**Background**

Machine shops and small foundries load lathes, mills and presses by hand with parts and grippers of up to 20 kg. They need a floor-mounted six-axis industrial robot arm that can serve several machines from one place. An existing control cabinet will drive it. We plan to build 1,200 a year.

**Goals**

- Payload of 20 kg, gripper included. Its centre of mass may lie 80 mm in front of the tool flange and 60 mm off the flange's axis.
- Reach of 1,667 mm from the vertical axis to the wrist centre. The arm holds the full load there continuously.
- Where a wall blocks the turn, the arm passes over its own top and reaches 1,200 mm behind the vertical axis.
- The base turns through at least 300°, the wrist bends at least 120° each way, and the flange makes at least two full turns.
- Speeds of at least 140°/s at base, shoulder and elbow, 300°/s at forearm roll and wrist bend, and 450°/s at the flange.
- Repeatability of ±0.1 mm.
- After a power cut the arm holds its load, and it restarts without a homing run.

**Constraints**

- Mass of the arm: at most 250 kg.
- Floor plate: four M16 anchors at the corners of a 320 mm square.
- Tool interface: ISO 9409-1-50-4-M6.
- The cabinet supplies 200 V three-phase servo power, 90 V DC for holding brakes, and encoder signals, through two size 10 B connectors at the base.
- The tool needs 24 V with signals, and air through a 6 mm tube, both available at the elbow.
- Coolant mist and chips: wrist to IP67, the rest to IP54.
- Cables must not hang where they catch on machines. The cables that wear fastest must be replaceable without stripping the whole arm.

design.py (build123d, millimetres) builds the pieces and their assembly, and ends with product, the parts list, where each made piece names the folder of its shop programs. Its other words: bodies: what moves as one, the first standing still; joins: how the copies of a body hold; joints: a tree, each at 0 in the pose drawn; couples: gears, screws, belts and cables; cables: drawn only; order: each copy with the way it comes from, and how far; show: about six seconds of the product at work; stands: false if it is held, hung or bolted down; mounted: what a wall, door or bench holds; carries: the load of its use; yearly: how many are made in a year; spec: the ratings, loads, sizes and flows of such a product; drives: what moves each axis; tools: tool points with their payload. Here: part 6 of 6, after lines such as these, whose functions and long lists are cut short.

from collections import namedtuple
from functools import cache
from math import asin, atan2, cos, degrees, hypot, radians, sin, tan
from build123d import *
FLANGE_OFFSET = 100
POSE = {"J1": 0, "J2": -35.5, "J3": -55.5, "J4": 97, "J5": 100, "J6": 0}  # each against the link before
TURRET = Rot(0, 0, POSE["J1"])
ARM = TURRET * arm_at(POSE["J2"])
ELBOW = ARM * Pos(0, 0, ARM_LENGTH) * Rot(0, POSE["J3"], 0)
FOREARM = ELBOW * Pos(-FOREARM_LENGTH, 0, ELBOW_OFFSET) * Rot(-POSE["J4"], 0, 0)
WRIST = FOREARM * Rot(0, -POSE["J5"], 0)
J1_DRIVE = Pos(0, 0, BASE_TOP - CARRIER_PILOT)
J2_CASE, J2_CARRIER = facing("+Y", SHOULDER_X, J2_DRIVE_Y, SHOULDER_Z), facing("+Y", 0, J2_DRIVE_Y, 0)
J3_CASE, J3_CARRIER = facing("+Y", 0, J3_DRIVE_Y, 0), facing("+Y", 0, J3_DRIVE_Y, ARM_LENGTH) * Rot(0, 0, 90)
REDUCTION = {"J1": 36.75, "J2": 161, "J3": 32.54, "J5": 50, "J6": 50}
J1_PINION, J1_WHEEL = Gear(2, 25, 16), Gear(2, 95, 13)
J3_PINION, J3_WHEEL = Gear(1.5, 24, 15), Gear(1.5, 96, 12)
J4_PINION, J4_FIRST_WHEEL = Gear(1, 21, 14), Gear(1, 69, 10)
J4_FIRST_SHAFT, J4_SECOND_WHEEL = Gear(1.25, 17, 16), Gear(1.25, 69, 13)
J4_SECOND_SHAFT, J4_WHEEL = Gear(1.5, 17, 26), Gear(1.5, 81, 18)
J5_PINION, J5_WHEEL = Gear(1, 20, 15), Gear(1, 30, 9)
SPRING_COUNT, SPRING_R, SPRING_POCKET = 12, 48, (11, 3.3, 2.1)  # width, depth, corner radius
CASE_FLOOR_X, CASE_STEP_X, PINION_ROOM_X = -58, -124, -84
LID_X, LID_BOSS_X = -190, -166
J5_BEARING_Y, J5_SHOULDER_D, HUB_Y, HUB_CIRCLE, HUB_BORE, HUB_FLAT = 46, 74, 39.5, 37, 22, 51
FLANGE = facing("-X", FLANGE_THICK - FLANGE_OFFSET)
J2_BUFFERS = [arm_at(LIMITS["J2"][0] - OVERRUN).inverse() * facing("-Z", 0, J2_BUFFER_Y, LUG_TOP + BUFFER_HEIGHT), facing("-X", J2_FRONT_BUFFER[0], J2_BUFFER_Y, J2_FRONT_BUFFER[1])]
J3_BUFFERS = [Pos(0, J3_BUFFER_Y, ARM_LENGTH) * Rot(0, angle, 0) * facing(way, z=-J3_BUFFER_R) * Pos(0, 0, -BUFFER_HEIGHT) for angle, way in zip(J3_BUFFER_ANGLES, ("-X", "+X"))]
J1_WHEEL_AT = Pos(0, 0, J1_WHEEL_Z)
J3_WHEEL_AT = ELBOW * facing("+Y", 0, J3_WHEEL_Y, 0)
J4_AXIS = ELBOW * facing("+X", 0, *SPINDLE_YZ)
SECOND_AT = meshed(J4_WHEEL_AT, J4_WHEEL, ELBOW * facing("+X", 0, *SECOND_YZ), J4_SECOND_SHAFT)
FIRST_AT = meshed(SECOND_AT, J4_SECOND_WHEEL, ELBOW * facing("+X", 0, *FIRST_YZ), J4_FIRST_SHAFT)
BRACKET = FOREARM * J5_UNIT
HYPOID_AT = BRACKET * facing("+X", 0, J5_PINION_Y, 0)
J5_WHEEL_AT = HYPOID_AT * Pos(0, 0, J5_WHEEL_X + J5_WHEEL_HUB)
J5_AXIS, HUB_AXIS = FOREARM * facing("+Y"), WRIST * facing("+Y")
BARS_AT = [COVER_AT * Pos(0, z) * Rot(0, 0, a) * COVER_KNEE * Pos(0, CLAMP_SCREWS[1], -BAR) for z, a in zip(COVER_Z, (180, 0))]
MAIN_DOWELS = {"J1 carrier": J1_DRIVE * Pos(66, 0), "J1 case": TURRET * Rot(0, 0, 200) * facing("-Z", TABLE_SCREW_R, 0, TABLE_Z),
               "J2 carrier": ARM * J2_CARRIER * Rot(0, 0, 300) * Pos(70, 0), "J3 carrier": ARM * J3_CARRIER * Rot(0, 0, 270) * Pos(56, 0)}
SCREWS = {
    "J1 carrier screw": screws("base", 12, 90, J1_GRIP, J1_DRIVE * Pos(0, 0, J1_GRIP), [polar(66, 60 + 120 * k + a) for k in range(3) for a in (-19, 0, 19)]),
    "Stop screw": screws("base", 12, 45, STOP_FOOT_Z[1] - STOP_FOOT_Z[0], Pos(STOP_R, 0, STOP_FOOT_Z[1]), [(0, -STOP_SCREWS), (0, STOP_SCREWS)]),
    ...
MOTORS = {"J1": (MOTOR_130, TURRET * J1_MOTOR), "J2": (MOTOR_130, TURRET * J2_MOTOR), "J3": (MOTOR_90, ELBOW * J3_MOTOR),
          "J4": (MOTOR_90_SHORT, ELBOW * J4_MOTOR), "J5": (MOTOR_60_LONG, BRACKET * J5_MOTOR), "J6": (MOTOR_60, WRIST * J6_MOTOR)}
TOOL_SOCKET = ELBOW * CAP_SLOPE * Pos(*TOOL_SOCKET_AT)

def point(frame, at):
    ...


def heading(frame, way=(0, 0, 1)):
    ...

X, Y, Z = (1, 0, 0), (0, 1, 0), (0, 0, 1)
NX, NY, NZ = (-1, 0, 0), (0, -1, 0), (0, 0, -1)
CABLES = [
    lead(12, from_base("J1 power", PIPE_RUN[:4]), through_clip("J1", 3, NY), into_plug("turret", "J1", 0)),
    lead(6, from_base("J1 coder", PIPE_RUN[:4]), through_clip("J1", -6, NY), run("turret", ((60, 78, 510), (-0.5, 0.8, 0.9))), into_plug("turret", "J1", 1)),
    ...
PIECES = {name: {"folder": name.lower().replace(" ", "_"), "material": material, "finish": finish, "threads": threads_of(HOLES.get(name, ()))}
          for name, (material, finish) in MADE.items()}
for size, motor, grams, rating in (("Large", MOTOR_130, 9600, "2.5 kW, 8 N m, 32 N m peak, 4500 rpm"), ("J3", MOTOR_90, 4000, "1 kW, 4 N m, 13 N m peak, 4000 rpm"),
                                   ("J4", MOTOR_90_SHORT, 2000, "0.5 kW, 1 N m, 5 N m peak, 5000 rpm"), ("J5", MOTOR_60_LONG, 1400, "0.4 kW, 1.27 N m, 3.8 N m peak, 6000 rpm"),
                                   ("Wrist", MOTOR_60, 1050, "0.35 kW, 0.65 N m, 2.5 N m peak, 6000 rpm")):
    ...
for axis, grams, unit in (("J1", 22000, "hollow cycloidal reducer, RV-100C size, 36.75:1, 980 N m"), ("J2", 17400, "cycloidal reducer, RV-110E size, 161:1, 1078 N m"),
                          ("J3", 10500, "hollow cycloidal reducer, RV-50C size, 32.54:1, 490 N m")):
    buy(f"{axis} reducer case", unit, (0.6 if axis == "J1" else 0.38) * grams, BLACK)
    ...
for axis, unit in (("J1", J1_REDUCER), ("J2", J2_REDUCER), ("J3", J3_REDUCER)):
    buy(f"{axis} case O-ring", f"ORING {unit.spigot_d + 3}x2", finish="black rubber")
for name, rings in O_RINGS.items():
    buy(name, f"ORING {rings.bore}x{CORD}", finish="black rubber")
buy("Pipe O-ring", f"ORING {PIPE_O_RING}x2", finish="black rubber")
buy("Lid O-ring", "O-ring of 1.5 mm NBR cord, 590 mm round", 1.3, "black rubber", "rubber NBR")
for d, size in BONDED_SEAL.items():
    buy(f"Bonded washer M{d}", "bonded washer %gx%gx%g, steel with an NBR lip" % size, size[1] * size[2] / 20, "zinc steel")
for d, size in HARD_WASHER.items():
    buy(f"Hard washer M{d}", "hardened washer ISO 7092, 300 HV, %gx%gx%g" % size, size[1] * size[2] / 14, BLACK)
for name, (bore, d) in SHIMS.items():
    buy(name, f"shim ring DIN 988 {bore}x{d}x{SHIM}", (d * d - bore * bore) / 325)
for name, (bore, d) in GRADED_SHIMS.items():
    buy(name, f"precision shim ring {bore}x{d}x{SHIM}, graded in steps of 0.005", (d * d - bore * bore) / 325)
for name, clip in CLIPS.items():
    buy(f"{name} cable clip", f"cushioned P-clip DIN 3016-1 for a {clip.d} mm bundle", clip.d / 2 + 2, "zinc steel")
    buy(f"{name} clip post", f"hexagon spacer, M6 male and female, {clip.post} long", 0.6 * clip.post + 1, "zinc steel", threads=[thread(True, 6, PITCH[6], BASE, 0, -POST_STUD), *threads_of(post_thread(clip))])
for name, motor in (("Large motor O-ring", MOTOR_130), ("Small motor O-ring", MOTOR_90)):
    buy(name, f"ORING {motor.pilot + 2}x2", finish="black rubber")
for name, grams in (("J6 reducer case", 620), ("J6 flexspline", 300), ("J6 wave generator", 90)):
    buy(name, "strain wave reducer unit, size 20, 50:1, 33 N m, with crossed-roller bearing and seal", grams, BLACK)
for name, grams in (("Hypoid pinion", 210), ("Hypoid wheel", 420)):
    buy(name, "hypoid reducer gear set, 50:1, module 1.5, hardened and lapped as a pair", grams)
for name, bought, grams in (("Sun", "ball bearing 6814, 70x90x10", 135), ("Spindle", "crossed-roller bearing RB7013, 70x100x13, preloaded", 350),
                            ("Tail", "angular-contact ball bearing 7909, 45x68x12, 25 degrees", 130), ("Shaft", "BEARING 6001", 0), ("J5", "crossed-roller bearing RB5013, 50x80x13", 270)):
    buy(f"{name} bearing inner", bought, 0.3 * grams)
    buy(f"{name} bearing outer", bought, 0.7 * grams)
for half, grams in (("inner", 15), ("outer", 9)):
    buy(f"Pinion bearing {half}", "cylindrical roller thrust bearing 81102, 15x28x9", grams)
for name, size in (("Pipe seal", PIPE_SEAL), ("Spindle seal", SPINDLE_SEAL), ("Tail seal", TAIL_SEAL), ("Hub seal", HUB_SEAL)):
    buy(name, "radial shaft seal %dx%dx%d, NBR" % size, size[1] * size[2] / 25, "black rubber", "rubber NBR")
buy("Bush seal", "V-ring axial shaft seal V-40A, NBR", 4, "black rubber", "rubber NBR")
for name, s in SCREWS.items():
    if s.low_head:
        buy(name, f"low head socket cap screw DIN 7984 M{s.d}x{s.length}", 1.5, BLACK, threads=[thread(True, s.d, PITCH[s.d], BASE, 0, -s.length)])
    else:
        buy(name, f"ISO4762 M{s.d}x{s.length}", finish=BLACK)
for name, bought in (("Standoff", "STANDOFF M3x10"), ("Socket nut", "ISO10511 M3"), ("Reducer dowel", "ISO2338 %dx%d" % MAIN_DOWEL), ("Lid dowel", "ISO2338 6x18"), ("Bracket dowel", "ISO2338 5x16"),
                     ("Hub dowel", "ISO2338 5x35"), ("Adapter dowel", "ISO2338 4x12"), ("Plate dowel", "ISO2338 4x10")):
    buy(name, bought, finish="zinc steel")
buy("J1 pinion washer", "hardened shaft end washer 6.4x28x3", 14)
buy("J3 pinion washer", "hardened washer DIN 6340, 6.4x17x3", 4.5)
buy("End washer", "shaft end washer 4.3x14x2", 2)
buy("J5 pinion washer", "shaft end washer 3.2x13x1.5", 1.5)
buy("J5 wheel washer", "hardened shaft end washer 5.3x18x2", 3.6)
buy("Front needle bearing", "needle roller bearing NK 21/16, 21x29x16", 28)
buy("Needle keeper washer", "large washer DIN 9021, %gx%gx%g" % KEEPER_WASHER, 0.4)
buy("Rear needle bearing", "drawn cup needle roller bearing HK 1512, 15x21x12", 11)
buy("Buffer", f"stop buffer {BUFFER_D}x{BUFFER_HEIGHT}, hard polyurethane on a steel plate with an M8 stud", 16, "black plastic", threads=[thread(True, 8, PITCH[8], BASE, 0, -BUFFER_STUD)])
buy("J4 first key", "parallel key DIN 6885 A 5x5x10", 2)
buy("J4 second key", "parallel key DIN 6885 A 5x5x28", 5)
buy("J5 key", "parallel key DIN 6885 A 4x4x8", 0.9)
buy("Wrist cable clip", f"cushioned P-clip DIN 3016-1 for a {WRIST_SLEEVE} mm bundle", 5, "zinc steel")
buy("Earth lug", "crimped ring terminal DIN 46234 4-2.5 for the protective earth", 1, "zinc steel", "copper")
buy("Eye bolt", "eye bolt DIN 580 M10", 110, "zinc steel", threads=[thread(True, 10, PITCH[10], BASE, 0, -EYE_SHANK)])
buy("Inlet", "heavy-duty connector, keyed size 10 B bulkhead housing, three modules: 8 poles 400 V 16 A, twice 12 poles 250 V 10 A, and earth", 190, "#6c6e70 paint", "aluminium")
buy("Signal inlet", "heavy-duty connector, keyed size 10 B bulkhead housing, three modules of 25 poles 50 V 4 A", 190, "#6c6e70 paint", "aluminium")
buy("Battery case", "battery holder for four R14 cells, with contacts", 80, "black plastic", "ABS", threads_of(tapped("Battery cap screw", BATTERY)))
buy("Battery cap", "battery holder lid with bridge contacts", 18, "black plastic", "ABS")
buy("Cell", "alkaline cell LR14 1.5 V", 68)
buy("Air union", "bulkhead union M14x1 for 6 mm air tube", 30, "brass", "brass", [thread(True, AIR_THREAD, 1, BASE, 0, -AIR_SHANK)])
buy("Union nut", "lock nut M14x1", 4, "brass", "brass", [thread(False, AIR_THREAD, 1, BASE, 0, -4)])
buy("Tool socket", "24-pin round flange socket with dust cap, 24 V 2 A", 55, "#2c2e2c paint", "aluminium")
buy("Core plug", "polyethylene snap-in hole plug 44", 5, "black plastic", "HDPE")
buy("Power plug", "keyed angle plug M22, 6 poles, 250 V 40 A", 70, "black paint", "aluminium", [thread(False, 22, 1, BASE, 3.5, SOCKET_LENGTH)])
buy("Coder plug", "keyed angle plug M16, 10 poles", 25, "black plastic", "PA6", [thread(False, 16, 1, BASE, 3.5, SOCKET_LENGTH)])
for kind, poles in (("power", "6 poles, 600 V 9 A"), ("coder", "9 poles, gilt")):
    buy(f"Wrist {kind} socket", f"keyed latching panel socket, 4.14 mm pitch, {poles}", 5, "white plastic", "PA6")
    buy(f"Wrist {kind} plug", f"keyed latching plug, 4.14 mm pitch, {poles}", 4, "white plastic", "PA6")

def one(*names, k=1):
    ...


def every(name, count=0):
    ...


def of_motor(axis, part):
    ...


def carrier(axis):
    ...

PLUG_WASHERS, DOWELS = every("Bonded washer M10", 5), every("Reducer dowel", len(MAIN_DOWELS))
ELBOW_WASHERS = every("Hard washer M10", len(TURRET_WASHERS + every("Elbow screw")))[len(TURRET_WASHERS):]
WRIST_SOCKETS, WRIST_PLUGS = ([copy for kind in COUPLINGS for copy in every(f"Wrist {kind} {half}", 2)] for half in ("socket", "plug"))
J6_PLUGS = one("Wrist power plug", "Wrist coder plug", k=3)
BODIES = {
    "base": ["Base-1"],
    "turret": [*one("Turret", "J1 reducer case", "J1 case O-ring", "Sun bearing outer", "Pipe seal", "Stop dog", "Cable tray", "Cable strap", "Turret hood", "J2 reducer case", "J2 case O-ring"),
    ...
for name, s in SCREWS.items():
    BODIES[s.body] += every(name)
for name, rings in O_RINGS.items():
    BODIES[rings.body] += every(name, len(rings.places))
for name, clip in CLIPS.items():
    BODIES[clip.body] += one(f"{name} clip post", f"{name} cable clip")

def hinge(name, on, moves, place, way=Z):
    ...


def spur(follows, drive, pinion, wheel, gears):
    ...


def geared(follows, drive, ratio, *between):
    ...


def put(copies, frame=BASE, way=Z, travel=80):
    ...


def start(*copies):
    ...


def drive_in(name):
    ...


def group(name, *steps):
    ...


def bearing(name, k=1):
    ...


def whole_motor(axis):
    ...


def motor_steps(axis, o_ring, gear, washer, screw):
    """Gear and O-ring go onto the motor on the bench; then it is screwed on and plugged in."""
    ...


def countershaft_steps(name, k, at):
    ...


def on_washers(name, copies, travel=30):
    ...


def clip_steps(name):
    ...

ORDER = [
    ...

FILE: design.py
    put("Cable tray-1", travel=30), drive_in("Tray screw"), *clip_steps("J1"),
    group("lower arm", start("Lower arm-1"), put(every("Core plug", 3), ARM, Y), put(one("J2 carrier O-ring", "J3 port O-ring"), ARM, Y),
          *[put(copy, ARM * at, Z, 20) for copy, at in zip(every("Buffer", 4), J2_BUFFERS + J3_BUFFERS)]),
    put("@lower arm", ARM, NY), *on_washers("Shoulder screw", "Shoulder ring-1"), *on_washers("J2 grease plug", PLUG_WASHERS[2]),
    group("elbow", start("Elbow casing-1"), put("Pipe seal-2", ELBOW, NY, 100), put(every("Lid dowel", 2), ELBOW, NX),
          put("Tail shim-1", ELBOW, NX, 140), put(bearing("Tail"), ELBOW, NX, 140), put("Lid O-ring-1", ELBOW, NX), *on_washers("J3 grease plug", "Bonded washer M8-1"),
          group("J3 reducer", start("J3 reducer case-1", *carrier("J3"), "J3 sun gear-1"), put(DOWELS[3], ELBOW, NY), put("J3 wheel-1", ELBOW, Y), drive_in("J3 wheel screw"),
                put(bearing("Sun", 2), ELBOW, Y), put("J3 case O-ring-1", ELBOW, Y)),
          put("@J3 reducer", ELBOW, NY), drive_in("J3 case screw"), *countershaft_steps("first", 1, FIRST_AT), *countershaft_steps("second", 2, SECOND_AT)),

    put("J3 pipe-1", ARM, Y), put("Pipe O-ring-2", ARM, Y, 130), put("@elbow", ARM, Y, 140), *on_washers("Elbow screw", ELBOW_WASHERS), *on_washers("J3 outlet plug", "Bonded washer M8-2"),
    *motor_steps("J3", "Small motor O-ring-1", "J3 pinion-1", "J3 pinion washer-1", "J3 pinion screw"),
    *motor_steps("J4", "Small motor O-ring-2", "J4 pinion-1", "End washer-1", "J4 pinion screw"),
    group("forearm", start("Forearm-1"), put(one("Spindle inner O-ring", "Spindle outer O-ring"), FOREARM, X), put("J4 spindle-1", FOREARM, X),
          group("lid", start("Gear case lid-1"), put("Spindle seal-1", ELBOW, NX), put(bearing("Spindle"), ELBOW, X),
                put(bearing("Shaft"), ELBOW, X), put(bearing("Shaft", 3), ELBOW, X), put("J4 retainer shim-1", ELBOW, X), put("J4 retainer-1", ELBOW, X), drive_in("J4 retainer screw")),
          put("@lid", FOREARM, X, 170), put("J4 wheel-1", FOREARM, X, 150), put(every("Scissor spring", SPRING_COUNT), FOREARM, X),
          put("J4 scissor wheel-1", FOREARM, X, 150), put("Scissor keeper-1", FOREARM, X, 150), drive_in("Spindle screw")),
    # A sleeve through the tail seal's empty seat backs the tail bearing's inner ring while the spindle is pressed in; the seal follows over the spindle's cone.
    put("@forearm", FOREARM, NX, 170), *[put(every("Lid screw")[k:k + 5], ELBOW, NX, 30) for k in (0, 5)], put("Tail seal-1", ELBOW, X, 30),
    *on_washers("Lock pin plug", "Bonded washer M8-3"), *on_washers("Oil plug", PLUG_WASHERS[3:]),
    group("J5 hub", start("J5 hub-1"), put(bearing("J5"), FOREARM, Y)), put("@J5 hub", FOREARM, NY),
    group("retainer", start("J5 retainer-1"), put("Hub seal-1", FOREARM, NY), put("J5 retainer shim-1", FOREARM, Y)),
    put("@retainer", FOREARM, NY), drive_in("Retainer screw"), put(every("Bracket dowel", 2), FOREARM, Y),
    group("J5 drive", start("J5 bracket-1"), put("Rear needle bearing-1", BRACKET, NX), put(bearing("Pinion"), BRACKET, NX), put(bearing("Pinion", 2), BRACKET, X),
          put("Pinion shim-1", BRACKET, NX), put("Hypoid pinion-1", BRACKET, NX, 120), put("Front needle bearing-1", BRACKET, NX),
          *on_washers("Needle keeper screw", one("Needle keeper washer")), put("Preload shim-1", BRACKET, X),
          {"put": ["J5 key-1"], "path": [[4 * v for v in heading(HYPOID_AT, X)], [30 * v for v in heading(HYPOID_AT)]]},
          put("J5 wheel-1", BRACKET, X), put("J5 wheel washer-1", BRACKET, X), drive_in("J5 wheel screw"),
          put(every("Plate dowel", 2), BRACKET, X), put("J5 motor plate-1", BRACKET, X), put("J5 motor O-ring-1", BRACKET, X), put("Motor plate seal-1", BRACKET, NY),
          group("J5 motor", start(*whole_motor("J5")), put("J5 pinion-1", BRACKET, NX), put("J5 pinion washer-1", BRACKET, NX), drive_in("J5 pinion screw")),
          put("@J5 motor", BRACKET, X), drive_in("J5 motor screw")),
    put("@J5 drive", FOREARM, Y), drive_in("Bracket screw"), *on_washers("J5 grease plug", every("Bonded washer M6", 2)),
    group("couplings", start("Coupling bracket-1"), put(WRIST_SOCKETS, FOREARM, X, 30)), put("@couplings", FOREARM, NY), drive_in("Bay screw"), *clip_steps("Forearm"),
    group("wrist", start("Wrist housing-1"), put(every("Adapter dowel", 2), WRIST, NX), put([*every("Hub dowel", 2), "Hub O-ring-1"], WRIST, Y),
          group("J6 drive", start("J6 adapter-1"), put("Adapter O-ring-1", WRIST, X), put("Adapter O-ring-2", WRIST, NX), put(whole_motor("J6"), WRIST, X), drive_in("J6 motor screw"),
                put("J6 wave generator-1", WRIST, NX), drive_in("Generator screw"),
                put(one("J6 reducer case", "J6 flexspline"), WRIST, NX), drive_in("Nose screw"), put("Tool flange-1", WRIST, NX), drive_in("Flange screw"), put(J6_PLUGS, WRIST, NY, 20)),
          put("@J6 drive", WRIST, NX, 120), drive_in("Adapter screw"), put("Cable bush-1", WRIST, NY), put("Bush seal-1", WRIST, NY), put("Wrist grommet-1", WRIST, NY)),
    put("@wrist", FOREARM, NY), put("Hypoid shim-1", FOREARM, Y), put("Hypoid wheel-1", FOREARM, Y), drive_in("Hub screw"),
    {"put": WRIST_PLUGS, "path": [[16 * v for v in heading(FOREARM, NX)], [60 * v for v in heading(FOREARM, NY)]]},
    put("Gear cover gasket-1", FOREARM, Y), put("Gear cover-1", FOREARM, Y), drive_in("Gear cover screw"),
    group("side cover", start("Side cover-1"), put("Side cover gasket-1", FOREARM, Y), put("Cable shield-1", FOREARM, Y), drive_in("Shield screw"),
          put("Wrist cable clip-1", FOREARM, Y), drive_in("Wrist clip screw")),
    put("@side cover", FOREARM, NY), drive_in("Side cover screw"), *clip_steps("J3"), *clip_steps("Elbow"),
    group("elbow hood", start("Elbow hood-1"), put("Tool socket-1", TOOL_SOCKET), drive_in("Socket screw"), put(every("Socket nut", 4), TOOL_SOCKET, NZ, 15),
          put("Air union-2", TOOL_SOCKET), put("Union nut-2", TOOL_SOCKET, NZ, 20)),
    put("@elbow hood", ELBOW, (1, 0, 1)), drive_in("Elbow hood screw"),
    group("arm cover", start("Arm cover-1"), put(every("Tie bar", 2), ARM, Y), *[put(every("Tie bar screw")[2 * k:2 * k + 2], at, Z, 25) for k, at in enumerate(BARS_AT)]),
    put(["Earth lug-2", "Grommet-2", "Grommet-3"], ARM, NY), drive_in("Arm earth screw"), put("@arm cover", ARM, NY), drive_in("Arm cover screw"),
    put("Grommet-1"), put("Cable strap-1"), drive_in("Strap screw"), put("Turret hood-1", TURRET, (1, 0, 0.3), 180), drive_in("Turret hood screw"),
    group("rear plate", start("Rear plate-1"), put(every("Standoff", 4), way=X), put("Battery board-1", way=NX), drive_in("Board screw")),
    put("@rear plate", way=X), drive_in("Rear plate screw"),
    group("panel", start("Connector panel-1"), put(one("Inlet", "Signal inlet"), way=X), drive_in("Inlet screw"), put("Battery case-1", way=X), drive_in("Battery case screw"),
          put("Air union-1", way=X), put("Union nut-1", way=NX)),
    put("@panel", way=X), drive_in("Panel foot screw"), drive_in("Panel screw"), put(every("Cell", 4), way=X), put("Battery cap-1", way=X), drive_in("Battery cap screw"),
]

# Dowels (m6), radial shaft seals and standoffs bring their own interference, and are drawn at their nominal sizes
PRESSED = [("J1 pipe-1", "Base-1"), ("J3 pipe-1", "Lower arm-1"), ("Pipe seal-1", "Turret-1"), ("Pipe seal-2", "Elbow casing-1"), ("Tail seal-1", "Elbow casing-1"),
           ("Spindle seal-1", "Gear case lid-1"), ("Hub seal-1", "J5 retainer-1"), ("Cable bush-1", "Wrist housing-1"), ("J5 bearing inner-1", "J5 hub-1"),
           ("Front needle bearing-1", "J5 bracket-1"), ("Rear needle bearing-1", "J5 bracket-1"), ("Wrist grommet-1", "Cable bush-1"), ("Bush seal-1", "Cable bush-1"),
           *zip(DOWELS, ["%s reducer %s-1" % tuple(name.split()) for name in MAIN_DOWELS]),
           ("Sun bearing inner-1", "J1 sun gear-1"), ("Sun bearing inner-2", "J3 sun gear-1"),
           ("Shaft bearing inner-2", "J4 first shaft-1"), ("Shaft bearing inner-4", "J4 second shaft-1"), ("Spindle bearing inner-1", "J4 spindle-1"),
           ("Spindle bearing outer-1", "Gear case lid-1"), ("Tail bearing inner-1", "J4 spindle-1"), ("Tail bearing outer-1", "Elbow casing-1"),
           *[(copy, host) for name, count, host in (("Standoff", 4, "Rear plate-1"), ("Lid dowel", 2, "Elbow casing-1"), ("Adapter dowel", 2, "Wrist housing-1"),
                                                    ("Hub dowel", 2, "Wrist housing-1"), ("Bracket dowel", 2, "Forearm-1"), ("Plate dowel", 2, "J5 bracket-1"))
             for copy in every(name, count)]]
# Rated and peak N m at the joint, and degrees a second; the amplifiers hold each peak to what the gearing bears.
# J5: 1.27 N m x 75 x 0.97 for the spur pair x 0.51 for the hypoid pair at a friction of 0.08. Its mesh pushes with 1.9 kN, 4.8 at the peak,
# on thrust bearings of 14 kN dynamic and 28 kN static rating, and gives the RB5013 10 kN of its static 21.
RATINGS = {"J1": (890, 2450, 165), "J2": (1030, 2690, 165), "J3": (420, 1220, 175), "J4": (58, 150, 350), "J5": (47, 120, 340), "J6": (24, 73, 520)}

# New grease, or J4's oil, goes in at one plug and pushes the old out at the other.
PLUG_PAIRS = [("grease", "J1 grease plug", "J1 outlet plug"), ("grease", "J2 inlet plug", "J2 grease plug"), ("grease", "J3 grease plug", "J3 outlet plug"),
              ("oil", "Oil plug"), ("grease", "J5 grease plug")]


def flow(fluid, *names):
    way_in, way_out = [point(place, (0, 0, -SCREWS[name].length - 1)) for name in names for place in SCREWS[name].places]
    return {"of": fluid, "bar": 0.3, "in": way_in, "out": way_out, "bore": 2}


product = {
    "name": "Six-axis industrial robot arm, 20 kg",
    "yearly": 1200,
    "pieces": PIECES,
    "bodies": BODIES,
    "joins": [[a, b, "press"] for a, b in PRESSED] + [[plug, "Lower arm-1", "snap"] for plug in every("Core plug", 3)]
             + [[socket, other, "snap"] for socket, plug in zip(WRIST_SOCKETS, WRIST_PLUGS) for other in ("Coupling bracket-1", plug)]
             + [[plug, of_motor("J6", "pulse coder"), "snap"] for plug in J6_PLUGS],
    "joints": [
        hinge("J1", "base", "turret", J1_DRIVE * Pos(0, 0, 30)),
        hinge("J2", "turret", "lower arm", ARM * J2_CARRIER * Pos(0, 0, 30), NZ),
        hinge("J3", "lower arm", "elbow", ARM * J3_CARRIER * Pos(0, 0, 30)),
        hinge("J4", "elbow", "forearm", J4_AXIS * Pos(0, 0, LID_BOSS_X), NZ),
        hinge("J5", "forearm", "wrist", J5_AXIS * Pos(0, 0, J5_BEARING_Y), NZ),
        hinge("J6", "wrist", "flange", WRIST * FLANGE),
        hinge("J1 sun", "turret", "J1 sun", J1_WHEEL_AT),
        hinge("J1 rotor", "turret", "J1 rotor", MOTORS["J1"][1]),
        hinge("J2 rotor", "turret", "J2 rotor", MOTORS["J2"][1]),
        hinge("J3 sun", "elbow", "J3 sun", J3_WHEEL_AT),
        hinge("J3 rotor", "elbow", "J3 rotor", MOTORS["J3"][1]),
        hinge("J4 second", "elbow", "J4 second", SECOND_AT * Pos(0, 0, CASE_FLOOR_X)),
        hinge("J4 first", "elbow", "J4 first", FIRST_AT * Pos(0, 0, CASE_FLOOR_X)),
        hinge("J4 rotor", "elbow", "J4 rotor", MOTORS["J4"][1]),
        hinge("J5 shaft", "forearm", "J5 shaft", J5_WHEEL_AT),
        hinge("J5 rotor", "forearm", "J5 rotor", MOTORS["J5"][1]),
        hinge("J6 rotor", "wrist", "J6 rotor", MOTORS["J6"][1]),
    ],
    "couples": [
        geared("J1 sun", "J1", -REDUCTION["J1"], "J1 sun gear", "J1 reducer carrier"),
        spur("J1 rotor", "J1 sun", "J1 pinion", "J1 wheel", (J1_PINION, J1_WHEEL)),
        geared("J2 rotor", "J2", -REDUCTION["J2"], "J2 input gear", "J2 reducer carrier"),
        geared("J3 sun", "J3", -REDUCTION["J3"], "J3 sun gear", "J3 reducer carrier"),
        spur("J3 rotor", "J3 sun", "J3 pinion", "J3 wheel", (J3_PINION, J3_WHEEL)),
        {**spur("J4 second", "J4", "J4 second shaft", "J4 wheel", (J4_SECOND_SHAFT, J4_WHEEL)), "ratio": J4_WHEEL.teeth / J4_SECOND_SHAFT.teeth},
        spur("J4 first", "J4 second", "J4 first shaft", "J4 second wheel", (J4_FIRST_SHAFT, J4_SECOND_WHEEL)),
        spur("J4 rotor", "J4 first", "J4 pinion", "J4 first wheel", (J4_PINION, J4_FIRST_WHEEL)),
        geared("J5 shaft", "J5", REDUCTION["J5"], "Hypoid pinion", "Hypoid wheel"),
        spur("J5 rotor", "J5 shaft", "J5 pinion", "J5 wheel", (J5_PINION, J5_WHEEL)),
        geared("J6 rotor", "J6", REDUCTION["J6"], "J6 wave generator", "J6 flexspline"),
    ],
    "drives": [{"joint": axis, "by": [of_motor(axis, "stator"), of_motor(axis, "rotor")], "rated": rated, "peak": peak, "speed": speed, "brake": True}
               for axis, (rated, peak, speed) in RATINGS.items()],
    "tools": [{"on": "Tool flange-1", "at": point(WRIST, (-FLANGE_OFFSET, 0, 0)), "payload_kg": 20}],
    # Rails, all but the backup from the controller's cabinet, whose stop circuit cuts the amplifiers and drops the brakes:
    #   motors  six amplifier outputs, 200 V three-phase, with earth, on Inlet-1; the peaks last under a second
    #           J1, J2: 10 A, peak 40, on the 16 A module and 2.5 mm2; J3: 5 A, peak 20, on 0.75 mm2; J4 to J6: 3 A, peak 10, on 0.5 mm2
    #   brakes  90 V DC, 0.4 A each, two cores in each motor's power lead; with the phases of J3 to J6 they fill Inlet-1's two 10 A modules
    #   coders  5 V DC, 0.3 A each, and a serial pair each to the servo card, on Signal inlet-1
    #   tool    24 V DC, 2 A, and the tool's inputs and outputs, on Signal inlet-1
    #   backup  6 V, under 1 mA, from the four cells through the battery board to the coder leads at Signal inlet-1
    # Cables 1 to 12: power and brake, then pulse coder, of J1 to J6; 13: tool socket; 14: air; 15 and 16: backup;
    # 17 and 18: earth of base and lower arm (the other links have their motors'); 19 and 20: sleeves; 21 and 22: flying leads of J5;
    # 23 to 28: phases, earth and brake of J6 across J5; 29 to 31: its coder's 5 V, backup and serial pairs; 32: their braid.
    "cables": CABLES,
    "order": ORDER,
    "show": [{"move": {"J1": 45, "J2": 50, "J3": 50, "J4": -97, "J5": -20}, "seconds": 1.5},
             {"move": {"J2": 72, "J3": 48, "J5": -54, "J6": 90}, "seconds": 0.8},
             {"move": {"J2": 40, "J3": 62, "J5": -8}, "seconds": 0.8},
             {"move": {"J1": -125, "J6": -360}, "seconds": 1.6},
             {"move": {"J2": 66, "J3": 52, "J5": -44}, "seconds": 0.8},
             {"move": dict.fromkeys(POSE, 0), "seconds": 1.5}],
    "carries": [{"on": ["Tool flange-1"], "newtons": 200}],
    "stands": False,
    "mounted": ["Base-1"],
    "spec": {"grams": 220000, "volts": 200, "watts": 1000, "flows": [flow(*pair) for pair in PLUG_PAIRS], "mates": [["Tool flange-1", "PCD 50"]]},
}
